**Background**
Restaurants with a robot theme want a waiter that brings dishes to the table by itself and draws guests in. The product is a track-guided waiter robot in the shape of a standing figure, with two trays. Guests take their own dishes and send it on. We are a small-series machine builder. We do no fibreglass lay-up, and steel moulds would not pay back.

**Goals**
- Carry 10 kg on the upper tray and 5 kg on the lower.
- Upper tray: room for a 230 mm plate and two glasses. Lower tray: dishes up to 120 mm tall. Both between 0.7 and 1.15 m above the floor.
- Travel at 0.3 m/s, and stop within 100 mm.
- Run 5 hours on a charge, at 24 V and no more than 80 W over the shift.
- Let one person change the batteries without taking the figure apart.

**Constraints**
- 200 a year, at a middle price.
- 1,600 mm tall; at most 600 mm wide and 800 mm long, for aisles between tables.
- 50 kg, so that two people can lift it over a step.
- Level indoor floors, with joints and sills up to 3 mm.
- It follows a loop of magnetic strip, 30 to 50 mm wide, read from 20 to 40 mm above it, with 125 kHz tags at the tables.
- A push of 60 N at shoulder height, from any side, full or empty, must not topple it.
- It must see people ahead, and press on anyone it touches with no more than 50 N.
- Emergency stop to ISO 13850.
- Switched off, staff must be able to wheel it away with 40 N.
- Spilled drinks must not reach the electrics.

# The design

**A tall figure with its load in front**

Tipping decides this robot. The trays must stand clear of the skirt, so their middles lie 266 and 291 mm ahead of the axle. The payload's moment is 10 × 266 + 5 × 291 = 4,115 kg mm. On a loaded robot of about 72 kg, that puts the centre of mass 57 mm further forward than the same weight over the axle would. Everything heavy therefore goes low and to the rear.

The arms could move. But the guests serve themselves, and each shoulder would have to hold about 27 N m with full trays. The figure stays rigid, and the only driven axes are two wheels.

Two driven wheels under the middle steer by their difference in speed. A steered front wheel would need a motor of its own, in the space that the floor sensors want. The wheels are 150 × 40 mm, 420 mm apart. Castors carry the rest of the weight.

Four castors, one at each corner, are the obvious choice. Trailing, the front two would touch the floor at x = -122. The full centre of mass is about 45 mm ahead of the axle, and the sprung wheels push up with 164 N. A forward push at 1,285 mm then lifts the rear castors at (706 × 77 - 164 × 122) / 1,285 = 27 N. A third pair further forward touches at x = -171 and raises that to 47 N. So there are six castors. They swing to a radius of 249 mm, where the skirt's inside at the hem is 251 mm.

47 N is still short of 60. Nine acetal skids stand 5 mm above the floor on a radius of 234 mm, five in front and four behind. Tilting onto the front one takes 4 degrees, which carries the centre of mass another 38 mm forward. By then the drive wheels hang clear of the floor, which leaves 706 × 157 / 1,285 = 86 N.

With only the rearmost two behind, an empty robot pushed sideways and a little to the rear would go over at about 57 N. So another pair stands just behind the drive wheels, as far out to the sides as the pair ahead of them. The weakest direction is then obliquely to the rear, over the line between two skids, 221 mm out. The empty centre of mass lies 11 mm toward that line, and with the rear castor swung badly, a tilt of 7 degrees carries it another 50 mm. One drive wheel still pushes up with 67 N, 82 mm inside the line. That leaves (559 × 160 - 67 × 82) / 1,285 = 65 N.

For energy, 80 W over 5 hours is 400 Wh. Two sealed lead batteries of 12 V 20 Ah hold 480 Wh. Lithium would be lighter, but these 11.8 kg sit 120 mm behind the axle and do the work of a counterweight. The two rear castor risers are solid steel for the same reason, 1.5 kg each. The four others are bored aluminium.

**Keeping the drive wheels on the floor**

On six castors, a fixed drive wheel would lose its grip at the first joint. Each wheel hangs on a milled aluminium swing arm, pivoted 100 mm ahead of the axle, and moves 10 mm up and down. A spring fitted at about 35 N acts at 150 mm from the pivot, so it puts 52 N on the wheel. With the unit's own weight that makes 82 N. At a friction of 0.4, both wheels pull with 65 N.

Rolling drag at 3 % is 21 N, and accelerating at 0.25 m/s² takes 18 N: 39 N together, or 1.5 N m a wheel. The 60 W motor with a 51:1 planetary gearhead gives 5 N m continuously, so the tyre slips first. At 59 rpm it could reach 0.46 m/s; the controller holds 0.3.

In the worst case one wheel sits on its rubber buffer and carries half the robot, 353 N. The outer of its two 6202 bearings then takes 353 × 29.5 / 19 = 550 N. A tyre that scrubs sideways at a friction of 0.4 adds 141 × 75 / 19 = 560 N, and the sum, 1.1 kN, is still little against that size's static rating of about 3.7 kN.

A self-locking gear would hold the robot but stop staff from wheeling it away. I brake electrically instead: when the motor relay drops, a resistor goes across the motors. The estimate is 1.1 m/s². The rear castors would lift at (706 × 126 - 164 × 171) / (72 × 530) = 1.6 m/s². After 1.5 s the wheels run free.

**A steel skeleton inside a plastic figure**

The shells could carry the trays. Even if they were strong enough, the load would hang day and night on glued seams in plastic that creeps, and the body could not be parted for service. So steel carries it. Tubes of 20 × 3 mm run through the arms. With 9 kg on each arm at 305 mm, the bend at the shoulder sees 27 N m over 597 mm³, or 45 MPa. The spine is a 50 × 25 × 2 tube. Full trays and a 60 N push give 69 N m at the waist, or 29 MPa. Below the waist stand four 25 mm square posts, then pillars and two decks, down to a 9.53 mm aluminium chassis plate. The frame's plates and tubes are laser-cut, sawn or bent, then welded in jigs and powder-coated.

For the shells, injection tools are out at 200 a year, and so is lay-up. Vacuum-formed ABS needs only cheap moulds, but every piece must draw off its mould. Body, skirt and arms are therefore halves, 3 mm thick on the body and 2.5 mm on the arms. They butt at the seams, which are filled and painted; on the torso and arms, glued ribs back them. The trays are formed from white sheet and left unpainted. Frames and battens cemented under them take the screws, so their tops stay unbroken.

**Spills, wires and people**

A spill can run down the torso into the waist. A bead of sealant closes that seam, and a water-repellent membrane backs the speaker's holes. Below the waist a folded roof sheds leaks to both sides, past the electronics deck and the batteries.

The guide sensor hangs ahead of the axle, 25 mm above the floor, with the tag reader behind it. An ultrasonic sensor looks forward at 193 mm. Two infrared sensors under the upper tray look down past the lower one. The motor current feels a contact, and the controller stops at 35 N over the running drag.

The emergency stop is a red 40 mm mushroom between the shoulder blades. Its break contact acts on the motor relay without the controller. A touch switch on each tray strut sends the robot on.

All leads of the upper body end on one board behind the upper hatch, and a single 8-way plug parts them from the base.

**Building it, and opening it again**

Floor sensors, drive units, castors and skids go on the chassis plate first, then the batteries, the electronics deck and the lower frame. The skirt is lowered over them. The upper body is finished on the bench, dropped through the waist plate and held by four M6 screws, reached through the upper hatch. Struts, hands and trays follow, and the rear covers close it.

A battery comes out through the lower hatch, which is 293 mm high, with about 37 mm left above it for fingers, under the screw heads of the deck.

**Against the brief**

- Payload: met on paper for arms and spine, whose steel yields at 235 MPa; the trays, the struts and one-sided loads are to be tested.
- Tray room: met. The upper floor is about 260 × 364 mm, which leaves 134 mm beside a 230 mm plate. Over the lower tray there are 138 mm up to the sensor leads, for dishes of 120. The floors stand at 1,020 and 817 mm.
- Size: met, at 1,600 tall, about 542 wide and 695 long, within 600 and 800.
- Mass: missed. The pieces add up to about 57 kg. Lighter batteries would only call for more ballast. The buyer is to be asked whether it may be lifted without its batteries, at 57 - 11.8 = 45 kg.
- Speed: met, with 0.46 m/s in reach. Stopping: 60 mm estimated, to be tested.
- Five hours: to be tested. Emptied this fast, lead batteries give less than their 480 Wh. Power: driving takes only 21 N × 0.3 m/s = 6 W at the floor; the shift's average is to be measured. Voltage: met, by two 12 V batteries in series.
- Battery change: met, at 5.9 kg each, behind four cover screws.
- Strip and tags: the guide sensor's height is met, 25 mm within 20 to 40; reading is to be tested. Floor joints: the skids clear 3 mm by 2. A 3 mm sill is missed from a standstill: with some 350 N on the front castors it takes 350 × 0.54 = 190 N, against the tyres' 65. At speed it is to be tested. The buyer is to be asked whether each sill may get a ramp 300 mm long: the climb takes 706 × 3 / 300 = 7 N, and a start on it 7 + 18 = 25 N over the drag, where the controller stops at 35 N.
- 60 N push: not shown, with little to spare on paper. The lowest estimate is about 65 N, obliquely to the rear, empty, with the castors swung badly. The centre of mass is to be weighed and the push tested; if it falls short, ballast must go in low down. A harder shove will topple it.
- Contact force: missed on paper against someone who can't step back. The controller reacts at 35 N, but the full robot brings 72 × 0.3² / 2 = 3.2 J. Braked with 79 N from the first touch, it still needs at least 3.2 / (50 + 79) = 25 mm of give, and trays and skirt are hard. They must get soft edges. These are to be tested, as is detecting people ahead.
- Emergency stop: missed from straight ahead. The unit is to the standard; its circuit and reach are still to be assessed. It is reached from behind and from the sides. From straight ahead the trays are in the way, and the touch switches there are no emergency stops. A second stop button, in series with the first, must go within reach of someone facing the trays; its place has to be worked out.
- Wheeling away: about 30 N, to be tested. There is no holding brake, so level floors are a condition.
- Spills: to be tested. The roof doesn't cover the waist board, speaker, buttons, USB socket, touch switches and infrared sensors; their sealing has to be worked out. Lifting off the upper body means cutting and renewing the waist seal.
- Price: not costed. The volume of 200 suits the moulds and jigs.

**No stop in front, and little to spare against a push**

The model that follows doesn't have the second stop button, the soft edges or the sealing of the electrics outside the roof yet, and that holds up its release. The buyer's answers on weight and sills are needed before the first series.

design.py (build123d, millimetres) builds the pieces and their assembly, and ends with product, the parts list, where each made piece names the folder of its shop programs. Its other words: bodies: what moves as one, the first standing still; joins: how the copies of a body hold; joints: a tree, each at 0 in the pose drawn; stops: copies that meet at the end of a range; rolls: how it runs on the floor; springs: their two ends; cables: drawn only; order: each copy with the way it comes from, and how far; show: about six seconds of the product at work; along: threaded on before the wire is fixed; in_place: wound, tied or threaded where it sits; carries: the load of its use; yearly: how many are made in a year; spec: the ratings, loads, sizes and flows of such a product; drives: what moves each axis; tools: tool points with their payload. Part 1 of 4:

FILE: design.py
"""Track-guided waiter robot: a rigid figure with two trays on a sprung two-wheel base. It faces -x; its left side is -y."""

import math
from functools import cache

from build123d import *


# ---------------------------------------------------------------- shells
WALL = 3
ARM_WALL = 2.5
BOND = 0.2  # glue line in lap joints
BUTT = 0.09  # each shell stops so far short of a butt joint, for the glue
SEAM_RIB = (10, 10)  # width and thickness of the ribs behind the butt seams, which are filled and get their top coat after bonding
PAINT_T = 0.08  # the film under screw heads and bezels
PAST = 6  # a forming tool runs this far past the parting

# skirt: (radius, height) of the bell; the overskirt lies on it
HEM, WAIST = 30, 1030
BELL = [(249, 0), (254, HEM), (267, 150), (263, 300), (243, 450), (212, 600), (171, 750), (137, 850), (111, 925), (101, 975), (99, WAIST), (106, 1090)]
OVER = BOND + WALL  # the overskirt and the covers stand this far out
OVERSKIRT_EDGE = [(-80, 10), (-100, 160), (-110, 310), (-106, 460), (-92, 585), (-74, 690), (-52, 770), (-22, 848), (8, 897), (44, 940), (80, 973), (125, 1006)]  # (x, z)
WAISTBAND = [(0, 1072), (35, 1069), (62, 1061), (82, 1049), (93, 1038), (99, WAIST), (108, 1016)]  # (y, z): it climbs toward the back
HATCH = [(976, 70), (892, 87), (800, 99), (600, 119), (440, 131), (150, 140)]  # (z, half width) of the opening for both covers
HATCH_SPLIT, HATCH_R, SEAM = 480, 48, 1
LEDGE, SILL = 25, 12  # on which the covers lie; it is narrow at the bottom, where the batteries pass
COVER_X, COVER_LEAN = 204, (5.5, 15.5)  # the plane of the lower and the upper cover's corners: its x at the split, and its lean
COVER_SCREWS = [(77, 892), (97, 700), (114, 510), (118, 450), (126, 205)]  # (y, z)
TONGUE = [(0, 923), (26, 931), (45, 955), (54, 988), (61, 1013), (71, 1026), (84, 1031), (100, 1032)]  # (y, z): the belly dips into the waistband
TONGUE_SEAM = 2
SEAL_BED, SEAL_STEPS = 0.35, (22, 12)  # a bead of sealant closes the waist all round: how far it is bedded on each shell, and its sections in front and behind
MEMBRANE = (60, 0.3)  # a water-repellent cloth behind the grille
HIPS, HIP_BACK = [(68, 1020), (80, 1022), (110, 1022)], -9  # where the torso ends inside the waistband
GRILLE_Z, GRILLE_PITCH, GRILLE_HOLE = 965, 7.5, 3
BUTTON_Z, USB_Z, SONAR_Z, SOCKET_Z, STOP_Z = 903, 863, 193, 88, 1250
STOP_LAND, STOP_LAND_RISE, STOP_FLANK, STOP_FOOT = 62, 0.5, 40, 12  # a flat in the back for the emergency stop: diameter, height, slope and depth of its flank
STOP_LAND_OVER = 0.2  # the sheet thins least at the land, and with its paint stands so far over the wall
BUTTON_HOLE, SONAR_HOLE, SOCKET_HOLE, SOCKET_NOTCH = 22.5, 18.5, 12.5, 17
RING_ANGLES, RING_SINK, RING_TAP = (15, 45, 75, 105), 0.3, 7  # flush screws hold the skirt to its ring, under the overskirts

# torso and head: height, half width, depth in front, depth behind, fullness and taper of the front, fullness of the back
TORSO_X, TORSO_LEAN, COLLAR = 3, 8.5, 316
TORSO = [(-135, 112, 101, 112, 2, 0, 2), (-105, 104, 96, 104, 2, 0, 2), (-60, 97, 94, 96, 2, 0, 2), (0, 94, 96, 91, 2, 0, 2), (42, 100, 98, 88, 2.6, 0.1, 1.9),
         (85, 116, 104, 87, 3.3, 0.2, 2.3), (130, 127, 115, 85, 3.9, 0.25, 2.6), (172, 134, 124, 86, 4.2, 0.26, 2.9), (205, 138, 122, 86, 3.9, 0.26, 3.1),
         (235, 140, 103, 83, 3.2, 0.22, 3.1), (258, 139, 82, 74, 2.8, 0.16, 2.9), (271, 124, 68, 67, 2.5, 0.1, 2.5), (285, 95, 56, 61, 2.2, 0.04, 2.2),
         (298, 66, 46, 55, 2, 0, 2), (308, 49, 40, 51, 2, 0, 2.1), (318, 43, 38, 48, 2, 0, 2.2), (334, 42, 37, 47, 2, 0, 2.2)]
TORSO_DRAFT, TORSO_SECTIONS, TORSO_POINTS = 0.03, 56, 48
# A ridge parts the breastplate from each flank, and runs out toward the shoulder.
CHEST_RIDGE = {85: (82, 86), 130: (83, 105), 172: (84, 117), 205: (100, 103), 235: (116, 68)}  # height: half width, depth
RIDGE_FADE, RIDGE_CRISP, FLANK_LEAN = (0.7, 0.77), 50, 0.1  # RIDGE_FADE: where it dies away, as shares of width and depth
SHOULDER_FACE, SHOULDER_DRAFT = 133, 3  # the flat on which each arm sits
CORE_HOLE, CORE_HOLE_DROP = 50, 13  # under the sleeve: the finished arm slides in and out through it, flange first
FLANK_RIB, COLLAR_RIB = (0, 14, 140, 168), (54, 230, 116, 320)  # where ribs back the torso's seam: inner, low, outer, high
ACCENT = [(-71, 1084), (-66, 1066), (-44, 1053), (-10, 1059), (22, 1083), (58, 1119), (56, 1123), (10, 1111), (-32, 1099), (-64, 1090)]  # (x, z)
ACCENT_T = 4
HEAD_X, NECK_FOOT, NECK_R = 56, 1322, 37
NAPE_Z, NAPE_ANGLE = 1345, 40  # two flush screws hold the back of the head
HEAD = [*((z, NECK_R, NECK_R, NECK_R) for z in (1305, 1330, 1348)), (1362, 38, 39, 38), (1380, 42, 49, 41), (1393, 51, 71, 47), (1411, 63, 83, 59), (1440, 79, 87, 81), (1470, 89, 90, 94),
        (1500, 93, 91, 99), (1535, 88, 84, 93), (1565, 71, 66, 73), (1585, 48, 44, 49), (1596, 25, 23, 26), (1600, 3, 3, 3)]
WINDOW = [(0, 1515), (30, 1518), (58, 1523), (74, 1515), (79, 1494), (70, 1462), (48, 1433), (22, 1416), (0, 1412)]  # (y, z), one half
VISOR_T, VISOR_SPAN, VISOR_BACK = 2, (1407, 1528), 10  # it lines the face between these heights

# arms: a point on the inside of the bend, one on its outside, half the thickness
SHOULDER_X, SHOULDER_Z, ARM_Y, ARM_ROOT = 31, 1240, 182, 36
SWING, TOE_IN = 18, 12  # the upper arm leans forward, the forearm inward
STUB_D, SLEEVE_ROOT, SLEEVE_END, CUFF_D = 88, SHOULDER_FACE + 0.3, 116, 70
SLEEVE = [(104, -44, 104, 44, 44), (122, -44, 123, 44, 44), (136, -44, 142, 44, 44), (144, -45, 174, 45, 45), (149, -48, 204, 35, 46), (151, -53, 221, 4, 46),
          (151, -62, 223, -32, 45), (149, -86, 220, -80, 40), (147, -116, 217, -116, 35), (146, -134, 215, -134, 34)]
FOREARM = [(-19.5, 180, -88.5, 159, 36), (-10.5, 149, -77.5, 128, 35), (8, 94, -53, 73, 33), (27, 55, -32, 17, 31), (37, 38, -15, -12, 30), (49, 27, 12, -24, 29.5),
           (68, 19, 56, -25, 29), (105, 14, 105, -24, 27.5), (145, 14, 145, -23, 26.5), (168, 14, 168, -23, 27.5), (186, 14, 186, -23, 28.5)]
WRIST = 168
HAND = [(-15, 27, 37), (0, 28, 38), (30, 38, 39), (70, 49, 39), (110, 46, 33), (138, 33, 24), (153, 19, 14), (160, 3, 3)]  # length, half width, depth
PLUG_WAY, HAND_HOLE_AT = 12.5, (84, 16)  # cable holes in hands and struts, which pass a 3-way plug of 9.8 x 5.7
HAND_SCREWS = [(x, side * 17) for x in (28, 92) for side in (-1, 1)]
PALM, PALM_SCREWS = (34, 138), [(78, -36), (78, 36)]  # the plate by which a hand is screwed under its strut
CROOK_END = 50  # beyond it, the top of the forearm is bedded on the core

# trays: depth, width, middle x, top of the rim
UPPER_TRAY, LOWER_TRAY = (312, 416, -266, 1034), (266, 368, -291, 831)
TRAY_WALL, TRAY_DEEP, TRAY_RIM, TRAY_R, TRAY_SLOPE = 3.8, 18, 14, 36, 7
# Frames and battens are screwed to the struts from below, and each tray is then cemented on them: its top is unbroken, it fits the arms as they stand, and four screws take it off.
PAD_T, FLOAT_HOLE = 8, 5.5  # wherever the screw stands in its hole, the strut bears on the insert's head all round
INSERT_L, INSERT_KNURL, INSERT_HEAD = 6.5, 6.3, (8, 0.8)  # headed heat-set insert M4
INSERT_HOLE, INSERT_RECESS = 5.9, 8.2  # 0.4 under the knurl; the head lies flush
TRAY_FRAME, TRAY_FRAME_AT = (214, 92, 18), (-281, 132)  # length, width, border
BATTEN, BATTEN_PITCH, BATTEN_AT = (134, 13), 116, (-282, 177)
STRUT_T, STRUT_BEND, STRUT_Y = 3.42, 4.5, 192
STRUT_LEAN, STRUT_W, STRUT_X, STRUT_FLARE = 17, 66, -235, 20  # STRUT_X: the middle of the leg at the switch
STRUT_TOP, STRUT_FOOT, STRUT_BAR = (-364, -160), (-362, -204), 16
SHELF_Y, SHELF_FRONT, FOOT_Y = 85, -402, 170  # the flanges under the trays
SWITCH, SWITCH_Z = (46, 74, 20), 962
SWITCH_BOLTS, SWITCH_WAY = [(0, -28), (0, 16)], -6  # the screws and the cable hole along the leg
PROBE, PROBE_PITCH, PROBE_SAG = (18, 36, 9), 25, 48  # infrared sensors, whose leads hang in a loop
# Each sits under a tab of the strut, and looks ahead and down past the lower tray: from 5 degrees above the level to 55 below.
PROBE_TAB, PROBE_ROOT, PROBE_DIP, PROBE_RELIEF = (40, 24), (-376, 142), 25, 5  # PROBE_TAB: width, length

SHELF_TOP = UPPER_TRAY[3] - TRAY_DEEP - PAD_T
HAND_Z = SHELF_TOP - STRUT_T
CORE_D, CORE_WALL, CORE_BEND, PLATE_T, THICK_T = 20, 3, 40, 4.76, 6.35
ELBOW_Z = HAND_Z - PLATE_T - CORE_D / 2
UPPER_ARM = (SHOULDER_Z - ELBOW_Z) / math.cos(math.radians(SWING))
STRUT_LOW = LOWER_TRAY[3] - TRAY_WALL - PAD_T - STRUT_T

CLEAR = {3: 3.4, 4: 4.5, 5: 5.5, 6: 6.6, 8: 9}
PITCH = {3: 0.5, 4: 0.7, 5: 0.8, 6: 1, 8: 1.25, 12: 1.5}  # M12 x 1.5 for cable glands
THIN_T, SHEET_T = 1.9, 3.04
SUNK = {3: 6.75, 4: 9}  # countersinks for ISO 10642

# chassis
CHASSIS_Z, CHASSIS_T, CHASSIS_R = 120, 9.53, 247
FLOOR = CHASSIS_Z + CHASSIS_T
WHEEL_NOTCH = (144, 184)  # length, inner edge
MOTOR_WAY, CHARGER_WAY = (-60, 0, 50), (205, -94, 16)  # cable holes: x, y, diameter
# Six castors stand as far out as they can swivel inside the hem: a pair under the trays, astride the floor strip, and one at each corner.
CASTORS = [(x, side * y) for x, y in ((-194, 50), (-145, 138), (150, 132)) for side in (-1, 1)]
CASTOR_D = 50  # wheel diameter
CASTOR_W = 20  # tread width
CASTOR_H = 70  # total height, floor to plate top
CASTOR_PL = 60  # plate length
CASTOR_PW = 60  # plate width
CASTOR_PT = 2  # plate thickness
CASTOR_HX = 48  # bolt holes apart, along the plate's length
CASTOR_HY = 48  # bolt holes apart, along its width
CASTOR_HOLE = 6.2  # bolt hole
CASTOR_OFF = 23  # axle behind the swivel axis
CASTOR_HUB = 25  # hub length, between the fork's legs
CASTOR_AXLE = 6  # axle bolt
CASTOR_T = 2  # fork sheet thickness
CASTOR_RACE = 40  # diameter of the swivel bearing
CASTOR_RH = 8  # height of the swivel bearing
RISER, RISER_BORE = 63.5, 44
# Anti-tip skids clear the floor and its joints, and catch a robot that is shoved off its castors.
SKID_D, SKID_CLEAR, SKID_CHAMFER, SKID_TAP = 25, 5, 6, 18
SKID_CIRCLE, SKID_ANGLES = 234, (18, 65, 115, 151, 180, 209, 245, 295, 342)
RING_IN, RING_TAB, RING_CIRCLE, TAB_ANGLES = 244, (30, 20), 234, (0, 60, 120, 156, 204, 240, 300)
GUIDE, GUIDE_X, GUIDE_Z, GUIDE_PITCH, GUIDE_SCREW_Z = (22, 88, 50), -120, 25, 60, 66  # magnetic guide sensor
READER, READER_X, READER_Z, READER_PITCH = (60, 60, 20), -75, 30, 44  # tag reader
HANGER_W, HANGER_ENDS, HANGER_SCREWS = 84, (-158, -42), [(-149, -28), (-149, 28)]
HANGER_WAY, HANGER_WAY_Z, READER_WAY = (20, 15), 92, 16  # HANGER_WAY: hole, and the bore of its grommet

# drive units: lengths along the axle count from the middle plane
WHEEL_D, WHEEL_W, TRACK, TYRE = 150, 40, 420, 10
AXLE_Z, PIVOT_X, SPRING_X, BUFFER_X, SUSPENSION = WHEEL_D / 2, -100, 50, -55, 5.6
MOTOR_FACE, GEAR_D, GEAR_L, MOTOR_D, MOTOR_L = 136, 56, 61.5, 57, 60
MOTOR_BOSS, MOTOR_PCD, MOTOR_SHAFT = (32, 4), 44, (12, 32)  # face of a 56 mm planetary gearhead
MOTOR_KEY, MOTOR_KEY_AT, DRIVE_SLOT = (20, 4), 155, (24, 7)  # its key, DIN 6885 A 4 x 4 x 20; length and depth of the slot that this drives
ARM_T, ARM_EYE, PIVOT_EYE, SEAT, SEAT_HOLE = 25.4, 33, 12, (66, -30, -22), 16  # SEAT: tip, underside, top
ARM_MID = MOTOR_FACE + ARM_T / 2
BEARING, BEARING_AT, SPACER = (15, 35, 11), 175, (20, 8)  # 6202
HOUSING_END = BEARING_AT + 2 * BEARING[2] + SPACER[1]
HOUSING_BORE, CAP_BORE, COUPLING = 28, 31, (24, 141, 174)
HUB_END, AXLE_END, AXLE_KEY, KEY_AT, AXLE_TAP = 232, 231.5, (16, 5), 219, 13  # key DIN 6885 A 5 x 5 x 16
PIN_D, PIN_HEAD, BUSH, CLIP_GROOVE = 12, (18, 3), (14, 9, 20, 1), (9, 1.15)  # groove for DIN 6799 9
BLOCK, BLOCK_SLOT, BLOCK_PITCH, BLOCK_TAP = (25, 50.8, 63), (27.7, 43), (13, 36), 13
SPRING = dict(wire=1.8, outer=23, active_coils=8, free_length=92)  # 35 N as fitted, 82 N under the wheel: it drives with 65 N where 39 are needed, and in braking skids before the rear castors lift
SPRING_Z = AXLE_Z + SEAT[2]
ROD_GUIDE, ROD_END, ROD_STUD, DROOP_Z, TOMMY = (17, 35), 16, 21, 29.2, (5, 106)
BUFFER = (20, 15)

# batteries, decks and what they carry
BATTERY, BATTERY_X, TERMINAL = (181, 77, 167), 120, (74, 22)
BATTERY_Y, BATTERY_TOP = BATTERY[1] / 2 + 0.1, FLOOR + BATTERY[2]
CLIP, CLIP_PITCH, CLIP_HOLE, CLIP_SLOT = (26, 34), 18, 17, 4  # CLIP: leg, width; the slots take up the tolerance of the batteries
TIE_Y, LID = 86, (36, 196)
PILLAR, PILLAR_TAP, LOW_PILLARS, HIGH_PILLARS = (16, 240), 23, (190, 216), (140, 170)
DECK, DECK_WAY, GLAND_X = (320, 264, 40), (-18, 0, 44), -22
DECK_Z = FLOOR + PILLAR[1] + PLATE_T  # top of the middle deck
TOP_DECK, LOOM_WAY, VENT = (170, 200, 15), (40, 32), 8  # LOOM_WAY: hole, and the bore of its grommet
DRIP_ROOF, DRIP_T, DRIP_BEND, DRIP_LIP, DRIP_RELIEF = (264, 286), 0.91, 1, 10, 2
DRIP_Z = DECK_Z + PILLAR[1]
TOP_Z = DRIP_Z + DRIP_T + THICK_T
DRIVER, DRIVER_AT, DRIVER_PITCH = (96, 61, 28), (-100, 38), 86
MODULE, MODULE_AT, MODULE_PITCH = (64, 34, 18), (0, 110), 56
BREAKER, BREAKER_AT, BREAKER_PITCH = (30, 48, 32), (136, -98), 39
BOARD, BOARD_X, BOARD_PITCH, BOARD_MID, BOARD_T, BOARD_POST = (110, 146), 72, (100, 136), 29, 1.6, 10
BOARD_HOLE, BOARD_R = 3.2, 3
BOARD_Z = DECK_Z + BOARD_POST
# connectors on the main board: x, y of the first pin, angle
PLUGS = {"battery": (44, -46, 90), "charger": (44, -25, 90), "left driver": (44, -4, 90), "right driver": (44, 14, 90), "power button": (46, 32, 90), "trunk": (32, 64, 0),
         "left control": (-47, -54, 90), "guide": (-47, -32, 90), "reader": (-47, -12, 90), "sonar": (-47, 10, 90), "right control": (-47, 44, 90),
         "radio": (-36, 65, 0), "voice": (-18, 65, 0)}

# frame: square tube, welded
TUBE, TUBE_WALL, TUBE_R = 25, 2, 3
POST_FRONT, POST_Y = -45, 40
# The waist plate centres both the skirt and the spine. The spine drops through it between the rear posts, stands on its ears, and is screwed to two lugs through the upper hatch.
WAIST_TOP, WAIST_PLAY, WAIST_FLAT, WAIST_WAY = 1005, 0.5, -66, (78, 64)  # WAIST_FLAT clears the belly; WAIST_WAY: rear edge, width
SPINE_W, SPINE_BACK, SPINE_FOOT = 50, 34, 862
SPINE_ROOM = 2  # round the raw tube and its weld beads, and behind its plate, whose edges centre it in the waist plate
SPINE_PLATE, WAIST_SCREW_Z = (104, 124, 8), (880, 925)  # SPINE_PLATE: width, width over the ears, lead-in
TORSO_WAY, TORSO_BAR = 162, 19
# Each arm's flange lies on the shoulder plate, and is screwed from below by a long key through the waist; the slots let the sleeve be pushed home.
SHOULDER_PLATE, SHOULDER_PITCH, SHOULDER_Y, SHOULDER_SLOT = (54, 138), (32, 22), 47, 3
ARM_FLANGE, FLANGE_Y = (46, 52), 54
CORE_END, HAND_PLATE, RIB_T = WRIST + 58, (84, 48, 60), 6  # HAND_PLATE: length, width, middle
NECK_PLATE, NECK_SCREWS, NECK_WAY = (84, 72, 25), [(23, 0), (2, -23), (2, 23)], (16, 12)  # NECK_SCREWS: from the neck's axis; NECK_WAY: hole, and the bore of its grommet
NECK_PLUG, NAPE_TAP, HEAD_RIB = (2 * (NECK_R - WALL) - 0.5, 25, 32), 7, (1490, 12)  # NECK_PLUG: diameter, bore, height; HEAD_RIB: centre, width
NECK_TOP = NECK_FOOT + NECK_PLUG[2]
EYE_BOARD, EYE_Z, EYE_PITCH, EYE_POST, EYE_PLUG = (124, 44), 1484, 68, 20, (30, -17)
EYE_ARC = [(12, -10), (16, -3), (22, 3), (30, 7), (38, 7), (46, 3), (52, -3), (56, -10)]  # one eye's lamps
MAST_X, MAST_W, MAST_HEAD, MAST_R = 30, 26, (84, 24), 32
SPEAKER_X, SPEAKER_CUT, SPEAKER_PITCH, SPEAKER_SCREWS = -82, 48, 42, [(-57, -20), (-57, 20)]
SPEAKER_PLATE = (62, 48)  # width, and how far its flange reaches back to the middle
INSERT_D = 16
GROMMET = (1, 2.5)  # the tapered lips' overlap and thickness
WAIST_BOARD, WAIST_BOARD_Z, WAIST_BOARD_PITCH = (58, 84), 908, (48, 74)
STANDOFF_M = 3  # both threads, major diameter
STANDOFF_PITCH = 0.5  # thread pitch
STANDOFF_L = 8  # length of the hexagon, the height that it gives
STANDOFF_STUD = 6  # stud length
STANDOFF_AF = 5.5  # width across flats
STANDOFF_DEPTH = 6  # female thread depth
# connectors on the waist board: x, y of their middle
WAIST_PLUGS = {"stop button": (-7, 26), "eyes": (7, 26), "left switch": (-20, 12), "right switch": (20, 12), "left probe": (-16, -2), "right probe": (16, -2), "trunk": (0, -22)}


# ---------------------------------------------------------------- frames
BODY = Plane((TORSO_X, 0, WAIST), (0, -1, 0), Vector(-1, 0, 0).rotate(Axis.Y, TORSO_LEAN))  # x to the left, y up, z forward
FACE = Plane((HEAD_X, 0, 0), (0, -1, 0), (-1, 0, 0))
SIDE = Plane.XZ  # sketches in (x, z)
ARM_UP = Vector(0, 0, 1).rotate(Axis.Y, SWING)


def across(x, y, z, way=-1):
    """z along the robot's y; with way -1, x and y as in the side view."""
    return Plane((x, y, z), (1, 0, 0), (0, way, 0)).location


def shoulder(side):
    """The upper arm's plane, x outward and y up the arm. side: -1 left, 1 right."""
    return Plane((SHOULDER_X, 0, SHOULDER_Z), (0, side, 0), Vector(0, side, 0).cross(ARM_UP))


def elbow(side):
    """The forearm's plane, x along the forearm and y up."""
    ahead = Vector(-1, 0, 0).rotate(Axis.Z, side * TOE_IN)
    return Plane(Vector(SHOULDER_X, side * ARM_Y, SHOULDER_Z) - ARM_UP * UPPER_ARM, ahead, ahead.cross(ARM_UP))


def wrist(side):
    """The hand's plane, level under the tray, x toward the finger tips."""
    arm = elbow(side)
    return Plane(arm.origin + arm.x_dir * WRIST + Vector(0, 0, HAND_Z - ELBOW_Z), arm.x_dir, (0, 0, 1))


# ---------------------------------------------------------------- sculpted bodies
def blend(rows):
    """A function of 0 to 1 that runs through the rows on a cubic spline."""
    steps = [math.dist(a[:6], b[:6]) for a, b in zip(rows, rows[1:])]
    rates = [[(v - u) / h for u, v in zip(a, b)] for a, b, h in zip(rows, rows[1:], steps)]
    slopes = [*rates, rates[-1]]
    for _ in range(30):
        for k, (g, h) in enumerate(zip(steps, steps[1:]), 1):
            slopes[k] = [(h * (3 * p - a) + g * (3 * q - b)) / (2 * (g + h)) for p, q, a, b in zip(rates[k - 1], rates[k], slopes[k - 1], slopes[k + 1])]

    def row(share):
        s, k = share * sum(steps), 0
        while k < len(steps) - 1 and s > steps[k]:
            s, k = s - steps[k], k + 1
        t, h = s / steps[k], steps[k]
        return [(1 + 2 * t) * (1 - t) ** 2 * a + t * (1 - t) ** 2 * h * p + t * t * (3 - 2 * t) * b + t * t * (t - 1) * h * q for a, b, p, q in zip(rows[k], rows[k + 1], slopes[k], slopes[k + 1])]

    return row


def faceted(across, rise, ridge_across, ridge_rise):
    """The factor that brings a point of a section onto a breastplate and a flank which meet in a rounded ridge."""
    plate = math.hypot(rise, across * math.sqrt(1 - ridge_rise**2) / ridge_across)
    flank = FLANK_LEAN * rise + math.hypot(across, rise * math.sqrt((1 - FLANK_LEAN * ridge_rise) ** 2 - ridge_across**2) / ridge_rise)
    return (plate**RIDGE_CRISP + flank**RIDGE_CRISP) ** (-1 / RIDGE_CRISP)


def on_section(row, angle, side):
    """A point of a section that spans from (ax, ay) to (bx, by) in the parting plane, and swells toward +z (side 1) or -z."""
    ax, ay, bx, by, front, back, n_front, taper, n_back, draft, *ridge = row
    depth, n, taper = (front, n_front, taper) if side > 0 else (back, n_back, 0)
    size = (abs(math.cos(angle)) ** n + abs(math.sin(angle)) ** n) ** (-1 / n)
    rise = math.sin(angle) * size
    across = math.cos(angle) * size * (1 - draft * rise - taper * rise**2)
    if ridge and side > 0:
        swell = faceted(across, rise, *ridge[:2]) ** ridge[2]
        across, rise = across * swell, rise * swell
    return Vector((ax + bx + (bx - ax) * across) / 2, (ay + by + (by - ay) * across) / 2, side * depth * rise)


@cache
def body(rows, side, inset=0.0, sections=40, points=24):
    """The half of a lofted body on that side of its parting (0: both), inset under its skin. An inset half runs PAST the parting, with draft."""
    row, wires = blend(rows), []
    for i in range(sections + 1):
        here, before, after = (row(i / sections + d) for d in (0, -1e-4, 1e-4))
        middle = Vector(here[0] + here[2], here[1] + here[3]) / 2
        square = Vector(here[1] - here[3], here[2] - here[0]).normalized()
        arcs = []
        for half in [side] if side else [1, -1]:
            arc, normals = [], []
            for angle in (math.pi * k / points for k in range(points + 1)):
                round_ = on_section(here, angle + 1e-4, half) - on_section(here, angle - 1e-4, half)
                normals.append((on_section(after, angle, half) - on_section(before, angle, half)).cross(round_).normalized() * half)
                arc.append(on_section(here, angle, half) - normals[-1] * inset)
            if i in (0, sections):  # the ends are flat
                shift = square.dot(arc[points // 2] - middle)
                arc = [p + square * (shift - square.dot(p - middle)) for p in arc]
            for k in (0, -1):
                arc[k] = Vector(arc[k].X, arc[k].Y, -0.2 * side * bool(inset))
            arcs.append([arcs[0][0], *arc[1:-1], arcs[0][-1]] if arcs else arc)
        edges = [Edge.make_spline(arc, parameters=list(range(points + 1))) for arc in arcs]
        if side:
            flare = [(n - square * n.dot(square) * (i in (0, sections))) * PAST / 12 for n in (normals[-1], normals[0])]
            feet = [Vector(p.X + f.X, p.Y + f.Y, -side * PAST) for p, f in zip((arc[-1], arc[0]), flare)] if inset else []
            edges += Wire.make_polygon([arc[-1], *feet, arc[0]], close=False).edges()
        wires.append(Wire(edges))
    return Solid.make_loft(wires)


def chest_ridge(height, width, depth):
    """Where the ridge lies in that row of the torso, and how strongly it shows."""
    return (CHEST_RIDGE[height][0] / width, CHEST_RIDGE[height][1] / depth, 1) if height in CHEST_RIDGE else (*RIDGE_FADE, 0)


TORSO_ROWS = tuple((-w, s, w, s, *rest, TORSO_DRAFT, *chest_ridge(s, w, rest[0])) for s, w, *rest in TORSO)
HEAD_ROWS = tuple((-w, z, w, z, front, back, 2, 0, 2, 0) for z, w, front, back in HEAD)
SLEEVE_ROWS = tuple((bx, by, ax, ay, t, t, 2, 0, 2, 0) for ax, ay, bx, by, t in SLEEVE)
FOREARM_ROWS = tuple((*r, r[4], 2, 0, 2, 0) for r in FOREARM)
HAND_ROWS = tuple((x, w, x, -w, deep, deep, 2.4, 0, 2.4, 0.03) for x, w, deep in HAND)


def slab(low, high):
    return Solid.make_box(*(Vector(high) - Vector(low)), Plane(low))


def half_room(side, low, high, left=-300, right=300):
    """The room of a half shell on that side of its parting, between two heights."""
    return slab((left, low, BUTT if side > 0 else -200), (right, high, 200 if side > 0 else -BUTT))


def prism(plane, face, start, end):
    """An outline drawn on that plane, from start to end along its normal."""
    return Solid.extrude(plane.offset(start) * face, plane.z_dir * (end - start))


def region(curve, *corners):
    """The face between a spline through the points of curve and straight lines through the corners."""
    return Face(Wire([Edge.make_spline([Vector(p) for p in curve]), *Wire.make_polygon([curve[-1], *corners, curve[0]], close=False).edges()]))


def loop(points):
    """A smooth closed outline, counter-clockwise through the points."""
    return Face(Wire([Edge.make_spline([Vector(p) for p in points], periodic=True)]))


def wall_at(room, start, way):
    """How far it is from start, along way, to the wall of that room."""
    return max(way.dot(p - start) for p, _ in room.find_intersection_points(Axis(start, way)))


def seam_rib(rows, rooms, end, span, steps=40):
    """A strip behind a butt seam, which is bonded to both halves and locates them. end: -1 or 1, the end of the sections where that seam runs; span: the outline that it is cut to."""
    (width, thickness), row, points = SEAM_RIB, blend(rows), []
    for ax, ay, bx, by, *_ in (row(k / steps) for k in range(1, steps)):
        middle, way = Vector(ax + bx, ay + by) / 2, Vector(bx - ax, by - ay).normalized() * end
        points.append(middle + way * min(wall_at(room, middle + Vector(0, 0, side * thickness / 2), way) for side, room in zip((-1, 1), rooms)))
    inward = [(after - before).normalized().rotate(Axis.Z, 90 * end) for before, after in zip([points[0], *points], [*points[1:], points[-1]])]
    with BuildPart() as web:
        with BuildSketch():
            with BuildLine():
                outer, inner = [Spline([p + way * inset for p, way in zip(points, inward)]) for inset in (BOND, width)]
                Line(outer @ 0, inner @ 0)
                Line(outer @ 1, inner @ 1)
            make_face()
            add(span, mode=Mode.INTERSECT)
        extrude(amount=thickness)
    return web.part


def panel(left, low, right, high):
    return Face(Wire.make_polygon([(left, low), (right, low), (right, high), (left, high)]))


def both_sides(half):
    return [*((-y, z) for y, z in half[:0:-1]), *half]


# ---------------------------------------------------------------- skirt
@cache
def bell_line(out=0.0):
    line = Edge.make_spline([Vector(p) for p in BELL])
    return Edge.make_spline([line @ (k / 30) + (line % (k / 30)).rotate(Axis.Z, -90) * out for k in range(31)], parameters=[4 * k / 30 for k in range(31)])


def on_bell(z, out=0.0):
    """Radius and outward normal (r, z) of the bell at that height."""
    low, high = 0.0, 1.0
    for _ in range(30):
        share = (low + high) / 2
        low, high = (share, high) if (bell_line(out) @ share).Y < z else (low, share)
    return (bell_line(out) @ share).X, (bell_line(out) % share).rotate(Axis.Z, -90)


def seat(y, z, way, out=0.0):
    """A plane that touches the bell in front (way -1) or behind (1)."""
    radius, normal = on_bell(z, out)
    radial = Vector(way * math.sqrt(radius**2 - y**2), y) / radius
    return Plane(radial * radius + Vector(0, 0, z), radial.rotate(Axis.Z, 90), radial * normal.X + Vector(0, 0, normal.Y))


@cache
def bell(out, start):
    """A wall of the skirt whose outside stands so far out, swept through 200 degrees from start."""
    outer, inner = bell_line(out), bell_line(out - WALL)
    with BuildPart() as wall:
        with BuildSketch(SIDE.rotated((0, 0, start))):
            with BuildLine():
                add([outer, inner])
                Line(outer @ 0, inner @ 0)
                Line(outer @ 1, inner @ 1)
            make_face()
        revolve(axis=Axis.Z, revolution_arc=200)
    return wall.part


def overskirt_outline():
    return region(OVERSKIRT_EDGE, (300, OVERSKIRT_EDGE[-1][1]), (300, OVERSKIRT_EDGE[0][1]))


def trim_outline(half, end):
    """What lies between a line that is the same on both sides, and the height end."""
    edge, wide = both_sides(half), math.copysign(150, half[-1][0])
    return region(edge, (wide, edge[-1][1]), (wide, end), (-wide, end), (-wide, edge[0][1]))


def waistband_outline():
    return trim_outline(WAISTBAND, WAIST + 100)


def tongue_outline():
    return trim_outline([(y + TONGUE_SEAM * bool(y), z - TONGUE_SEAM) for y, z in TONGUE], WAIST + 100)


@cache
def hatch_outline(low, high, inset=0.0, corner=6):
    """The rear opening between two heights, as seen from behind."""
    (top, _), (bottom, _) = HATCH[0], HATCH[-1]
    sill = low + (min(inset, SILL) if low == bottom else inset)
    with BuildSketch() as hatch:
        with BuildLine():
            edge = Spline([(w - inset, z) for z, w in HATCH])
            Line(edge @ 0, (0, top))
            Line(edge @ 1, (0, bottom))
            mirror(about=Plane.YZ)
        make_face()
        with Locations((0, (sill + high - inset) / 2)):
            Rectangle(400, high - inset - sill, mode=Mode.INTERSECT)
        for z, end in ((high - inset, high == top), (sill, low == bottom)):
            fillet([v for v in hatch.vertices() if abs(v.Y - z) < 0.01 and abs(v.X) > 1], HATCH_R - inset if end else corner)
    return hatch.face()


def opening():
    return hatch_outline(HATCH[-1][0], HATCH[0][0])


def cover_span(upper):
    return (HATCH_SPLIT, HATCH[0][0]) if upper else (HATCH[-1][0], HATCH_SPLIT)


def cover_seats(upper=None):
    return [seat(side * y, z, 1, OVER) for y, z in COVER_SCREWS for side in (-1, 1) if upper in (None, z > HATCH_SPLIT)]


def front_holes():
    return [(seat(0, z, -1), d) for z, d in ((BUTTON_Z, BUTTON_HOLE), (USB_Z, BUTTON_HOLE), (SONAR_Z, SONAR_HOLE))]


def ring_seats(way=None):
    """The level screws into the ring's edge: those in front (way -1), those behind (1), or all."""
    z = FLOOR + THICK_T / 2
    ways = [Vector(1, 0, 0).rotate(Axis.Z, side * angle) for angle in RING_ANGLES for side in (-1, 1)]
    return [Plane(Vector(0, 0, z) + out * (on_bell(z)[0] - RING_SINK), (0, 0, 1), out) for out in ways if way is None or out.X * way > 0]


def socket_seat():
    return seat(0, SOCKET_Z, 1)


def socket_outline():
    return Pos(0, SOCKET_Z) * Face(Wire.make_circle(SOCKET_NOTCH / 2))


def back_holes():
    return [(socket_seat(), SOCKET_HOLE), *((place, CLEAR[4]) for place in cover_seats())]


def drill(holes, depth=10):
    """Holes square to a curved wall."""
    add([Solid.make_cylinder(d / 2, 2 * depth, place.offset(-depth)) for place, d in holes], mode=Mode.SUBTRACT)


def make_skirt_front():
    with BuildPart() as skirt:
        add(bell(0, 80))
        add(slab((-300, -300, HEM), (-BUTT, 300, WAIST)), mode=Mode.INTERSECT)
        add(prism(Plane.YZ, tongue_outline(), -300, 10), mode=Mode.SUBTRACT)
        drill(front_holes())
        with Locations(ring_seats(-1)):
            CounterSinkHole(CLEAR[3] / 2, SUNK[3] / 2, 2 * WALL, counter_sink_angle=90)
    return skirt.part


def make_skirt_back():
    """It shows as the waistband; below that, overskirt and covers lie on it."""
    with BuildPart() as skirt:
        add(bell(0, -100))
        add(slab((BUTT, -300, HEM), (300, 300, 1200)), mode=Mode.INTERSECT)
        add(prism(Plane.YZ, waistband_outline(), -10, 300), mode=Mode.SUBTRACT)
        add([prism(Plane.YZ, hatch_outline(*cover_span(upper), LEDGE), 0, 300) for upper in (True, False)], mode=Mode.SUBTRACT)
        drill(back_holes())
        with Locations(ring_seats(1)):
            CounterSinkHole(CLEAR[3] / 2, SUNK[3] / 2, 2 * WALL, counter_sink_angle=90)
    return skirt.part


@cache
def make_right_overskirt():
    with BuildPart() as skirt:
        add(bell(OVER, -10))
        add(slab((-300, BUTT, HEM), (300, 300, WAIST)), mode=Mode.INTERSECT)
        add(prism(SIDE, overskirt_outline(), -300, 10), mode=Mode.INTERSECT)
        add(prism(Plane.YZ, opening(), 0, 300), mode=Mode.SUBTRACT)
        add(prism(Plane.YZ, socket_outline(), 0, 300), mode=Mode.SUBTRACT)
    return skirt.part


def make_left_overskirt():
    return mirror(make_right_overskirt(), about=Plane.XZ)


def cover_plane(upper):
    """A cover's own frame: it stands on this plane with its four corners."""
    return Plane((COVER_X, 0, HATCH_SPLIT), (0, 1, 0), Vector(1, 0, 0).rotate(Axis.Y, -COVER_LEAN[upper]))


@cache
def cover_outline(upper):
    """A seam's width inside the opening, as the cover's own frame sees it."""
    edges = []
    for edge in hatch_outline(*cover_span(upper), SEAM).outer_wire().order_edges():
        points = [cover_plane(upper).to_local_coords(seat(p.X, p.Y, 1, OVER).origin) for p in (edge @ (k / 10) for k in range(11))]
        edges.append(Edge.make_spline([Vector(p.X, p.Y) for p in points]))
    return Face(Wire(edges))


def cover_holes(upper):
    return [(Plane(cover_plane(upper).location.inverse() * place.location), CLEAR[4]) for place in cover_seats(upper)]


def cover(upper):
    with BuildPart() as lid:
        add(cover_plane(upper).location.inverse() * bell(OVER, -100))
        extrude(cover_outline(upper), 100, (0, 0, 1), mode=Mode.INTERSECT)
        drill(cover_holes(upper))
    return lid.part


def make_upper_cover():
    return cover(True)


def make_lower_cover():
    return cover(False)


# ---------------------------------------------------------------- torso
def in_body(shape):
    return BODY.location.inverse() * shape


def belly_outline():
    """What is trimmed round the tongue and the hips, as the torso's own frame sees it."""
    edge = [BODY.to_local_coords(Vector(-math.sqrt(max(on_bell(z)[0] ** 2 - y**2, 0)), -y, z)) for y, z in [*TONGUE[:5], *HIPS]]
    return trim_outline([(p.X, p.Y) for p in edge], TORSO[0][0] - 20)


def torso_body(side, inset=0.0):
    return body(TORSO_ROWS, side, inset, TORSO_SECTIONS, TORSO_POINTS)


@cache
def torso_form(side, inset=0.0):
    """Half of the torso's body, with the flats for the arms and, behind, the land for the emergency stop."""
    half, lean = SHOULDER_FACE - inset, side * math.tan(math.radians(SHOULDER_DRAFT))
    wedge = Face(Wire.make_polygon([(way * (half - lean * z), z) for way, z in ((-1, -200), (1, -200), (1, 200), (-1, 200))]))
    form = torso_body(side, inset) & prism(Plane.XZ, wedge, -400, 200)
    return form if side > 0 else form + in_body(stop_land(inset))


def core_holes():
    return [(Plane(BODY.location.inverse() * across(SHOULDER_X, side * SHOULDER_FACE, SHOULDER_Z - CORE_HOLE_DROP, side)), CORE_HOLE) for side in (-1, 1)]


def grille():
    """Rings of 1, 6, 12 and 18 holes, as (y, z)."""
    rings = [(GRILLE_PITCH * ring, 2 * math.pi * k / max(6 * ring, 1)) for ring in range(4) for k in range(max(6 * ring, 1))]
    return [(r * math.sin(a), GRILLE_Z + r * math.cos(a)) for r, a in rings]


@cache
def stop_seat():
    """The face of the land between the shoulder blades, on which the emergency stop sits."""
    skin = BODY * torso_body(-1)
    point, normal = max(skin.find_intersection_points(Axis((0, 0, STOP_Z), (1, 0, 0))), key=lambda hit: hit[0].X)
    return Plane(point, (0, 1, 0), normal).offset(STOP_LAND_RISE)


def stop_land(inset):
    """It gives the yellow disc outside, and the nut inside, a flat to bear on all round."""
    radius = STOP_LAND / 2 - inset * math.tan(math.radians(STOP_FLANK / 2))
    return Solid.make_cone(radius + STOP_FOOT / math.tan(math.radians(STOP_FLANK)), radius, STOP_FOOT, stop_seat().offset(-inset - STOP_FOOT))


@cache
def torso(side):
    with BuildPart() as shell:
        add(torso_form(side))
        add(torso_form(side, WALL), mode=Mode.SUBTRACT)
        add(half_room(side, TORSO[0][0] + 6 if side > 0 else HIP_BACK, COLLAR), mode=Mode.INTERSECT)
        drill(core_holes())
        if side > 0:
            add(prism(Plane.XY, belly_outline(), -10, 200), mode=Mode.SUBTRACT)
            add([in_body(Solid.make_cylinder(GRILLE_HOLE / 2, 60, Plane.YZ.shift_origin((0, y, z)).offset(-130))) for y, z in grille()], mode=Mode.SUBTRACT)
        else:
            drill([(Plane(BODY.location.inverse() * stop_seat().location), BUTTON_HOLE)])
    return shell.part


def make_torso_front():
    return torso(1)


def make_torso_back():
    return torso(-1)


def make_grille_membrane():
    """It is stuck on by its rim, and lets sound out but no spill in."""
    d, thickness = MEMBRANE
    with BuildPart() as cloth:
        add(in_body(Solid.make_cylinder(d / 2, 60, Plane.YZ.shift_origin((0, 0, GRILLE_Z)).offset(-130))))
        add(torso_body(1, WALL), mode=Mode.INTERSECT)
        add(torso_body(1, WALL + thickness), mode=Mode.SUBTRACT)
    return cloth.part


def waist_line():
    """Points along the inside of the skirt's top edge, on the right, from the tongue's tip to the middle of the back."""
    halves = []
    for way, outline, steps in zip((-1, 1), (tongue_outline(), waistband_outline()), SEAL_STEPS):
        edge = outline.edges().filter_by(GeomType.BSPLINE)[0]
        trim = [(abs(p.X), p.Y, on_bell(p.Y, -WALL)[0]) for p in edge.positions([0.5 + k / 80 for k in range(41)])]
        line = Edge.make_spline([Vector(way * math.sqrt(r**2 - y**2), y, z) for y, z, r in trim if y < r - 1])
        halves.append(line.positions([k / steps for k in range(steps + 1)]))
    return [*halves[0], Vector(0, on_bell(WAIST, -WALL)[0], WAIST), *halves[1][::-1]]


def make_waist_seal():
    """Gunned into the seam once the upper body is on; it is cut and renewed if that comes off."""
    middles, radii = [], []
    for point in waist_line():
        gap, near, _ = (BODY * torso(1 if BODY.to_local_coords(point).Z > 0 else -1)).shell().distance_to_with_closest_points(point)
        middles.append((point + near) / 2)
        radii.append(gap / 2 + SEAL_BED)
    ways = [Vector(0, 1, 0), *(after - before for before, after in zip(middles, middles[2:])), Vector(0, -1, 0)]
    for k in (0, -1):
        middles[k] = Vector(middles[k].X, 0, middles[k].Z)
    planes = [Plane(p, Vector(p.X, p.Y).cross(way), way) for p, way in zip(middles, ways)]
    sections = [Wire([Edge.make_circle(r, plane, start, start + 120) for start in (0, 120, 240)]) for plane, r in zip(planes, radii)]
    with BuildPart() as bead:
        add(Solid.make_loft(sections))
        mirror(about=Plane.XZ)
    return bead.part


def torso_rib(span):
    return seam_rib(TORSO_ROWS, [torso_form(side, WALL) for side in (-1, 1)], 1, panel(*span), steps=80)


def make_flank_rib():
    return torso_rib(FLANK_RIB)


def make_collar_rib():
    return torso_rib(COLLAR_RIB)


@cache
def make_right_rib_pad():
    """The raised pad on the ribs."""
    crown = BODY * torso_body(0, -BOND - ACCENT_T)
    with BuildPart() as pad:
        add(prism(SIDE, loop(ACCENT), -200, -30))
        add(crown, mode=Mode.INTERSECT)
        add(BODY * torso_body(0, -BOND), mode=Mode.SUBTRACT)
        fillet(pad.faces().filter_by(GeomType.EXTRUSION).edges().filter_by(lambda edge: crown.shell().distance_to(edge @ 0.5) < 0.01), ACCENT_T / 2)
    return pad.part


def make_left_rib_pad():
    return mirror(make_right_rib_pad(), about=Plane.XZ)


# ---------------------------------------------------------------- head
def window_outline():
    return loop(both_sides(WINDOW)[:0:-1])


def nape_seats():
    ways = [Vector(1, 0, 0).rotate(Axis.Z, side * NAPE_ANGLE) for side in (-1, 1)]
    return [Plane(Vector(HEAD_X, 0, NAPE_Z) + way * (NECK_R - 0.1), (0, 0, 1), way) for way in ways]


def nape_holes():
    return [Plane(FACE.location.inverse() * place.location) for place in nape_seats()]


def head(side):
    with BuildPart() as shell:
        add(body(HEAD_ROWS, side))
        add(body(HEAD_ROWS, side, WALL), mode=Mode.SUBTRACT)
        add(half_room(side, NECK_FOOT + BUTT, 1700), mode=Mode.INTERSECT)
        if side > 0:
            add(prism(Plane.XY, window_outline(), 1, 200), mode=Mode.SUBTRACT)
        else:
            with Locations(nape_holes()):
                CounterSinkHole(CLEAR[3] / 2, SUNK[3] / 2, 2 * WALL, counter_sink_angle=90)
    return shell.part


def make_head_front():
    return head(1)


def make_head_back():
    return head(-1)


def make_visor():
    with BuildPart() as visor:
        add(slab((-200, VISOR_SPAN[0], VISOR_BACK), (200, VISOR_SPAN[1], 200)))
        add(body(HEAD_ROWS, 1, WALL + BOND), mode=Mode.INTERSECT)
        add(body(HEAD_ROWS, 1, WALL + BOND + VISOR_T), mode=Mode.SUBTRACT)
    return visor.part


# ---------------------------------------------------------------- arms
# The shoulder bends in one plane and the elbow in another, so upper arm and forearm are each drawn in halves of their own.
# Half A is the right arm's rear or outer half, and the left arm's front or inner one.
def sleeve(side):
    with BuildPart() as shell:
        add(body(SLEEVE_ROWS, side))
        add(body(SLEEVE_ROWS, side, ARM_WALL), mode=Mode.SUBTRACT)
        add(half_room(side, 2 * BUTT - SLEEVE_END, 100, left=SLEEVE_ROOT), mode=Mode.INTERSECT)
    return shell.part


def make_upper_arm_shell_a():
    return sleeve(1)


def make_upper_arm_shell_b():
    return sleeve(-1)


def cuff_outline():
    """What is trimmed from the forearm above its joint with the upper arm."""
    up = elbow(1).to_local_coords(elbow(1).origin + ARM_UP)
    return Plane(up * (UPPER_ARM - SLEEVE_END + 20), up, (0, 0, 1)) * Face(Wire.make_rect(40, 120))


def forearm(side):
    with BuildPart() as shell:
        add(body(FOREARM_ROWS, side))
        add(body(FOREARM_ROWS, side, ARM_WALL), mode=Mode.SUBTRACT)
        add(half_room(side, -100, 200, right=WRIST - 1), mode=Mode.INTERSECT)
        add(prism(Plane.XY, cuff_outline(), -100, 100), mode=Mode.SUBTRACT)
    return shell.part


def make_forearm_shell_a():
    return forearm(1)


def make_forearm_shell_b():
    return forearm(-1)


def arm_rooms(rows):
    return [body(rows, side, ARM_WALL) for side in (-1, 1)]


def make_sleeve_rib():
    return seam_rib(SLEEVE_ROWS, arm_rooms(SLEEVE_ROWS), -1, panel(SLEEVE_ROOT + RIB_T + 1, RIB_T / 2 + 1 - SLEEVE_END, 300, 100))


def forearm_rib(end, reach):
    """From under the rib at the cuff, round the elbow."""
    cuff_line = Pos(cuff_outline().center().normalized() * -(RIB_T / 2 + 1)) * cuff_outline()
    return seam_rib(FOREARM_ROWS, arm_rooms(FOREARM_ROWS), end, panel(-100, -100, reach, cuff_line.center().Y) - cuff_line)


def make_elbow_rib():
    return forearm_rib(1, WRIST - RIB_T)


def make_crook_rib():
    return forearm_rib(-1, CROOK_END)


def hand_holes():
    along, down = HAND_HOLE_AT
    return [(Plane((along, side * 44, -down), (1, 0, 0), (0, side, 0)), PLUG_WAY) for side in (-1, 1)]


def make_hand():
    """A mitten, palm up under the tray."""
    with BuildPart() as shell:
        add(body(HAND_ROWS, -1))
        add(body(HAND_ROWS, -1, ARM_WALL), mode=Mode.SUBTRACT)
        add(half_room(-1, -100, 100, left=0), mode=Mode.INTERSECT)
        drill(hand_holes())
    return shell.part


def insert_seats(places):
    """Through the pad at hand, with a drilled recess for each insert's head; its cone takes up the melt."""
    cone = 0.3 * (INSERT_RECESS - INSERT_HOLE)
    recess = [(0, 0), (INSERT_RECESS, 0), (INSERT_RECESS, -INSERT_HEAD[1]), (INSERT_HOLE, -INSERT_HEAD[1] - cone), (INSERT_HOLE, -PAD_T), (0, -PAD_T)]
    return [place * turned(recess) for place in places]

def make_palm_plate():
    """It is cemented into the hand's rim, and forks round the hand plate."""
    (heel, tip), (length, width, middle) = PALM, HAND_PLATE
    room = body(HAND_ROWS, -1, ARM_WALL)
    edge = [(x, wall_at(room, Vector(x, 0, -PAD_T), Vector(0, 1, 0)) - BOND) for x in range(heel, tip + 1, 8)]
    with BuildPart() as plate:
        with BuildSketch():
            with BuildLine():
                flanks = [Spline([(x, side * y) for x, y in edge]) for side in (-1, 1)]
                Line(flanks[0] @ 0, flanks[1] @ 0)
                Line(flanks[0] @ 1, flanks[1] @ 1)
            make_face()
            with Locations((middle, 0)):
                RectangleRounded(length + 2, width + 2, 6, mode=Mode.SUBTRACT)
        extrude(amount=PAD_T)
        add(insert_seats(above(PALM_SCREWS, PAD_T)), mode=Mode.SUBTRACT)
    return plate.part


# ---------------------------------------------------------------- trays
def tray_levels(size, wall):
    """Outlines (depth, width, radius, z) of the well at its floor and at the rim; wall 0 is the top face."""
    depth, width = size[:2]
    lean = math.atan2(TRAY_SLOPE, TRAY_DEEP - TRAY_WALL)
    out = wall * math.tan(math.pi / 4 - lean / 2)
    return [(depth - 2 * (inset - out), width - 2 * (inset - out), TRAY_R - inset + out, z - wall) for inset, z in ((TRAY_RIM + TRAY_SLOPE + 3, TRAY_WALL - TRAY_DEEP), (TRAY_RIM + 3, 0))]


def well(size, wall):
    with BuildPart() as dish:
        for depth, width, radius, z in tray_levels(size, wall):
            with BuildSketch(Plane.XY.offset(z)):
                RectangleRounded(depth, width, radius)
        loft()
        fillet(dish.edges().group_by(Axis.Z)[0], 3 + wall)
    return dish.part


def tray(size):
    with BuildPart() as dish:
        with BuildSketch():
            RectangleRounded(*size[:2], TRAY_R)
        extrude(amount=-TRAY_WALL)
        add(well(size, TRAY_WALL))
        add(well(size, 0), mode=Mode.SUBTRACT)
        fillet(dish.faces().sort_by(Axis.Z)[-1].inner_wires()[0].edges(), TRAY_WALL)
    return dish.part


def make_upper_tray():
    return tray(UPPER_TRAY)


def make_lower_tray():
    return tray(LOWER_TRAY)


FRAME_INSERTS = [(way * (TRAY_FRAME[0] - TRAY_FRAME[2]) / 2, (TRAY_FRAME[2] - TRAY_FRAME[1]) / 2) for way in (-1, 1)]
BATTEN_INSERTS = [(way * BATTEN_PITCH / 2, 0) for way in (-1, 1)]
# the screws of the upper and the lower tray, on the right side
SHELF_SCREWS = [(TRAY_FRAME_AT[0] + x, TRAY_FRAME_AT[1] + y) for x, y in FRAME_INSERTS]
FOOT_SCREWS = [(BATTEN_AT[0] + x, BATTEN_AT[1] + y) for x, y in BATTEN_INSERTS]


def make_tray_frame():
    length, width, border = TRAY_FRAME
    with BuildPart() as frame:
        with BuildSketch():
            RectangleRounded(length, width, border / 2)
            RectangleRounded(length - 2 * border, width - 2 * border, border / 2, mode=Mode.SUBTRACT)
        extrude(amount=PAD_T)
        add(insert_seats(below(FRAME_INSERTS, 0)), mode=Mode.SUBTRACT)
    return frame.part


def make_tray_batten():
    with BuildPart() as batten:
        with BuildSketch():
            RectangleRounded(*BATTEN, 3)
        extrude(amount=PAD_T)
        add(insert_seats(below(BATTEN_INSERTS, 0)), mode=Mode.SUBTRACT)
    return batten.part


STRUT_LEG = Location((STRUT_X, SWITCH_Z), -STRUT_LEAN)


@cache
def strut_web():
    """The strut as seen from the side: two bars and the slanted leg that flares into them."""
    with BuildSketch() as web:
        with Locations(STRUT_LEG):
            Rectangle(STRUT_W, 600)
        with Locations((0, STRUT_LOW)):
            Rectangle(1000, SHELF_TOP - STRUT_LOW, align=(Align.CENTER, Align.MIN), mode=Mode.INTERSECT)
        for (front, rear), z in ((STRUT_TOP, SHELF_TOP - STRUT_BAR), (STRUT_FOOT, STRUT_LOW)):
            with Locations((front, z)):
                Rectangle(rear - front, STRUT_BAR, align=Align.MIN)
        ends = (*STRUT_TOP, *STRUT_FOOT)
        fillet([v for v in web.vertices() if STRUT_LOW < v.Y < SHELF_TOP and min(abs(v.X - x) for x in ends) > 1], STRUT_FLARE)
    return web.face()


def shelf_outline():
    """The flange between hand and upper tray, as seen from above."""
    (front, rear), edge, (root, y) = STRUT_TOP, STRUT_Y - STRUT_T - STRUT_BEND, PROBE_ROOT
    outer, inner, notch = y + PROBE_TAB[0] / 2, y - PROBE_TAB[0] / 2, root + PROBE_RELIEF
    tab = [(notch, outer), (root, outer), (root, inner), (notch, inner), (notch, inner - PROBE_RELIEF), (SHELF_FRONT, inner - PROBE_RELIEF)]
    return Face(Wire.make_polygon([(rear, edge), (front, edge), (front, edge - 8), *tab, (SHELF_FRONT, SHELF_Y), (rear - 10, SHELF_Y), (rear, SHELF_Y + 10)]))


def hand_screws():
    return [wrist(1).from_local_coords(p) for p in HAND_SCREWS + PALM_SCREWS]


def probe_root(side):
    return Plane((PROBE_ROOT[0], side * PROBE_ROOT[1], HAND_Z), (-1, 0, 0), (0, 0, 1))


def probe_seat(side):
    """On the underside of the tab, over the middle of the sensor; x is its line of sight."""
    tab = past_bend(probe_root(side), STRUT_BEND, PROBE_DIP)
    return Plane(tab.origin + tab.x_dir * (PROBE_TAB[1] - PROBE[0] / 2), tab.x_dir, tab.z_dir)


def probe_screws(side):
    return [Plane(probe_seat(side).location * Pos(0, way * PROBE_PITCH / 2)) for way in (-1, 1)]


def web_holes():
    """(x, z, diameter): the switch's two screws, and its cable."""
    return [(*tuple((STRUT_LEG * Pos(0, along)).position)[:2], d) for along, d in (*((y, CLEAR[3]) for _, y in SWITCH_BOLTS), (SWITCH_WAY, PLUG_WAY))]


@cache
def make_right_strut():
    outer, edge = STRUT_BEND + STRUT_T, STRUT_Y - STRUT_T - STRUT_BEND
    with BuildPart() as strut:
        with BuildSketch(Plane.YZ):
            with Locations((0, (SHELF_TOP + STRUT_LOW) / 2)):
                RectangleRounded(2 * STRUT_Y, SHELF_TOP - STRUT_LOW, outer)
                RectangleRounded(2 * (STRUT_Y - STRUT_T), SHELF_TOP - STRUT_LOW - 2 * STRUT_T, STRUT_BEND, mode=Mode.SUBTRACT)
        extrude(amount=-500)
        add(prism(SIDE, strut_web(), -STRUT_Y - 1, -edge), mode=Mode.INTERSECT)
        add(prism(Plane.XY, shelf_outline(), HAND_Z, SHELF_TOP))
        add(probe_root(1) * lip(*PROBE_TAB, STRUT_T, STRUT_BEND, PROBE_DIP))
        add(slab((STRUT_FOOT[0], FOOT_Y, STRUT_LOW), (STRUT_FOOT[1], edge, STRUT_LOW + STRUT_T)))
        with Locations([(p.X, p.Y, SHELF_TOP) for p in hand_screws()]):
            CounterSinkHole(CLEAR[4] / 2, SUNK[4] / 2, STRUT_T, counter_sink_angle=90)
        drill([(place, 3) for place in probe_screws(1)], 4)
        drill([(Plane((x, y, z)), FLOAT_HOLE) for points, z in ((SHELF_SCREWS, HAND_Z), (FOOT_SCREWS, STRUT_LOW)) for x, y in points], 4)
        drill([(SIDE.shift_origin((x, 0, z)).offset(-STRUT_Y), d) for x, z, d in web_holes()], 4)
    return strut.part


def make_left_strut():
    return mirror(make_right_strut(), about=Plane.XZ)


# ---------------------------------------------------------------- chassis
def grid(dx, dy, x=0, y=0):
    return [(x + i * dx / 2, y + j * dy / 2) for i in (-1, 1) for j in (-1, 1)]


def circle(radius, count, start=0):
    return [tuple(Vector(radius, 0).rotate(Axis.Z, start + 360 * k / count))[:2] for k in range(count)]


def spokes(radius, angles):
    return [circle(radius, 1, angle)[0] for angle in angles]


def clip_places():
    """Each clip's heel against the batteries, its foot pointing away."""
    ends = [(BATTERY_X + way * (BATTERY[0] / 2 + 0.2), side * BATTERY_Y, 90 - 90 * way) for way in (-1, 1) for side in (-1, 1)]
    flanks = [(BATTERY_X - 55, side * (2 * BATTERY_Y + 0.1), side * 90) for side in (-1, 1)]
    return [Location((x, y, FLOOR), (0, 0, angle)) for x, y, angle in ends + flanks]


RING_BOLTS, SKIDS = spokes(RING_CIRCLE, TAB_ANGLES), spokes(SKID_CIRCLE, SKID_ANGLES)
TIES = [(BATTERY_X, side * TIE_Y) for side in (-1, 1)]
GLANDS = [(GLAND_X, side * DRIVER_AT[1]) for side in (-1, 1)]
CASTOR_BOLTS = [p for x, y in CASTORS for p in grid(CASTOR_HX, CASTOR_HY, x, y)]
BLOCK_BOLTS = [p for side in (-1, 1) for p in grid(*BLOCK_PITCH, PIVOT_X, side * ARM_MID)]
CLIP_BOLTS = [tuple((place * Pos(CLIP_HOLE, side * CLIP_PITCH / 2)).position)[:2] for place in clip_places() for side in (-1, 1)]
DRIVER_BOLTS = [(DRIVER_AT[0] + way * DRIVER_PITCH / 2, side * DRIVER_AT[1]) for side in (-1, 1) for way in (-1, 1)]
MODULE_BOLTS = [(MODULE_AT[0] + way * MODULE_PITCH / 2, side * MODULE_AT[1]) for side in (-1, 1) for way in (-1, 1)]
BREAKER_BOLTS = [(BREAKER_AT[0], BREAKER_AT[1] + way * BREAKER_PITCH / 2) for way in (-1, 1)]
BOARD_MOUNTS = [*grid(*BOARD_PITCH), (-BOARD_MID, 0), (BOARD_MID, 0)]
BOARD_BOLTS = [(BOARD_X + x, y) for x, y in BOARD_MOUNTS]
# clearance holes and tapped holes, by thread
CHASSIS_BOLTS = {8: grid(*LOW_PILLARS) + SKIDS + [(SPRING_X, side * ARM_MID) for side in (-1, 1)], 6: CASTOR_BOLTS + BLOCK_BOLTS + RING_BOLTS}
CHASSIS_TAPS = {8: TIES, 6: [(BUFFER_X, side * ARM_MID) for side in (-1, 1)], 4: CLIP_BOLTS + HANGER_SCREWS}
DECK_TAPS = {4: DRIVER_BOLTS + MODULE_BOLTS + BREAKER_BOLTS, 12: GLANDS}


def holes(points, d):
    """Round holes in the sketch at hand."""
    add([Pos(*p) * Face(Wire.make_circle(d / 2)) for p in points], mode=Mode.SUBTRACT)


def make_chassis_plate():
    with BuildPart() as plate:
        with BuildSketch():
            Circle(CHASSIS_R)
            with Locations([(0, side * (WHEEL_NOTCH[1] + 50)) for side in (-1, 1)]):
                RectangleRounded(WHEEL_NOTCH[0], 100, 8, mode=Mode.SUBTRACT)
            for x, y, d in (MOTOR_WAY, CHARGER_WAY):
                holes([(x, y)], d)
            for d, points in CHASSIS_BOLTS.items():
                holes(points, CLEAR[d])
            for d, points in CHASSIS_TAPS.items():
                holes(points, d)
        extrude(amount=CHASSIS_T)
    return plate.part
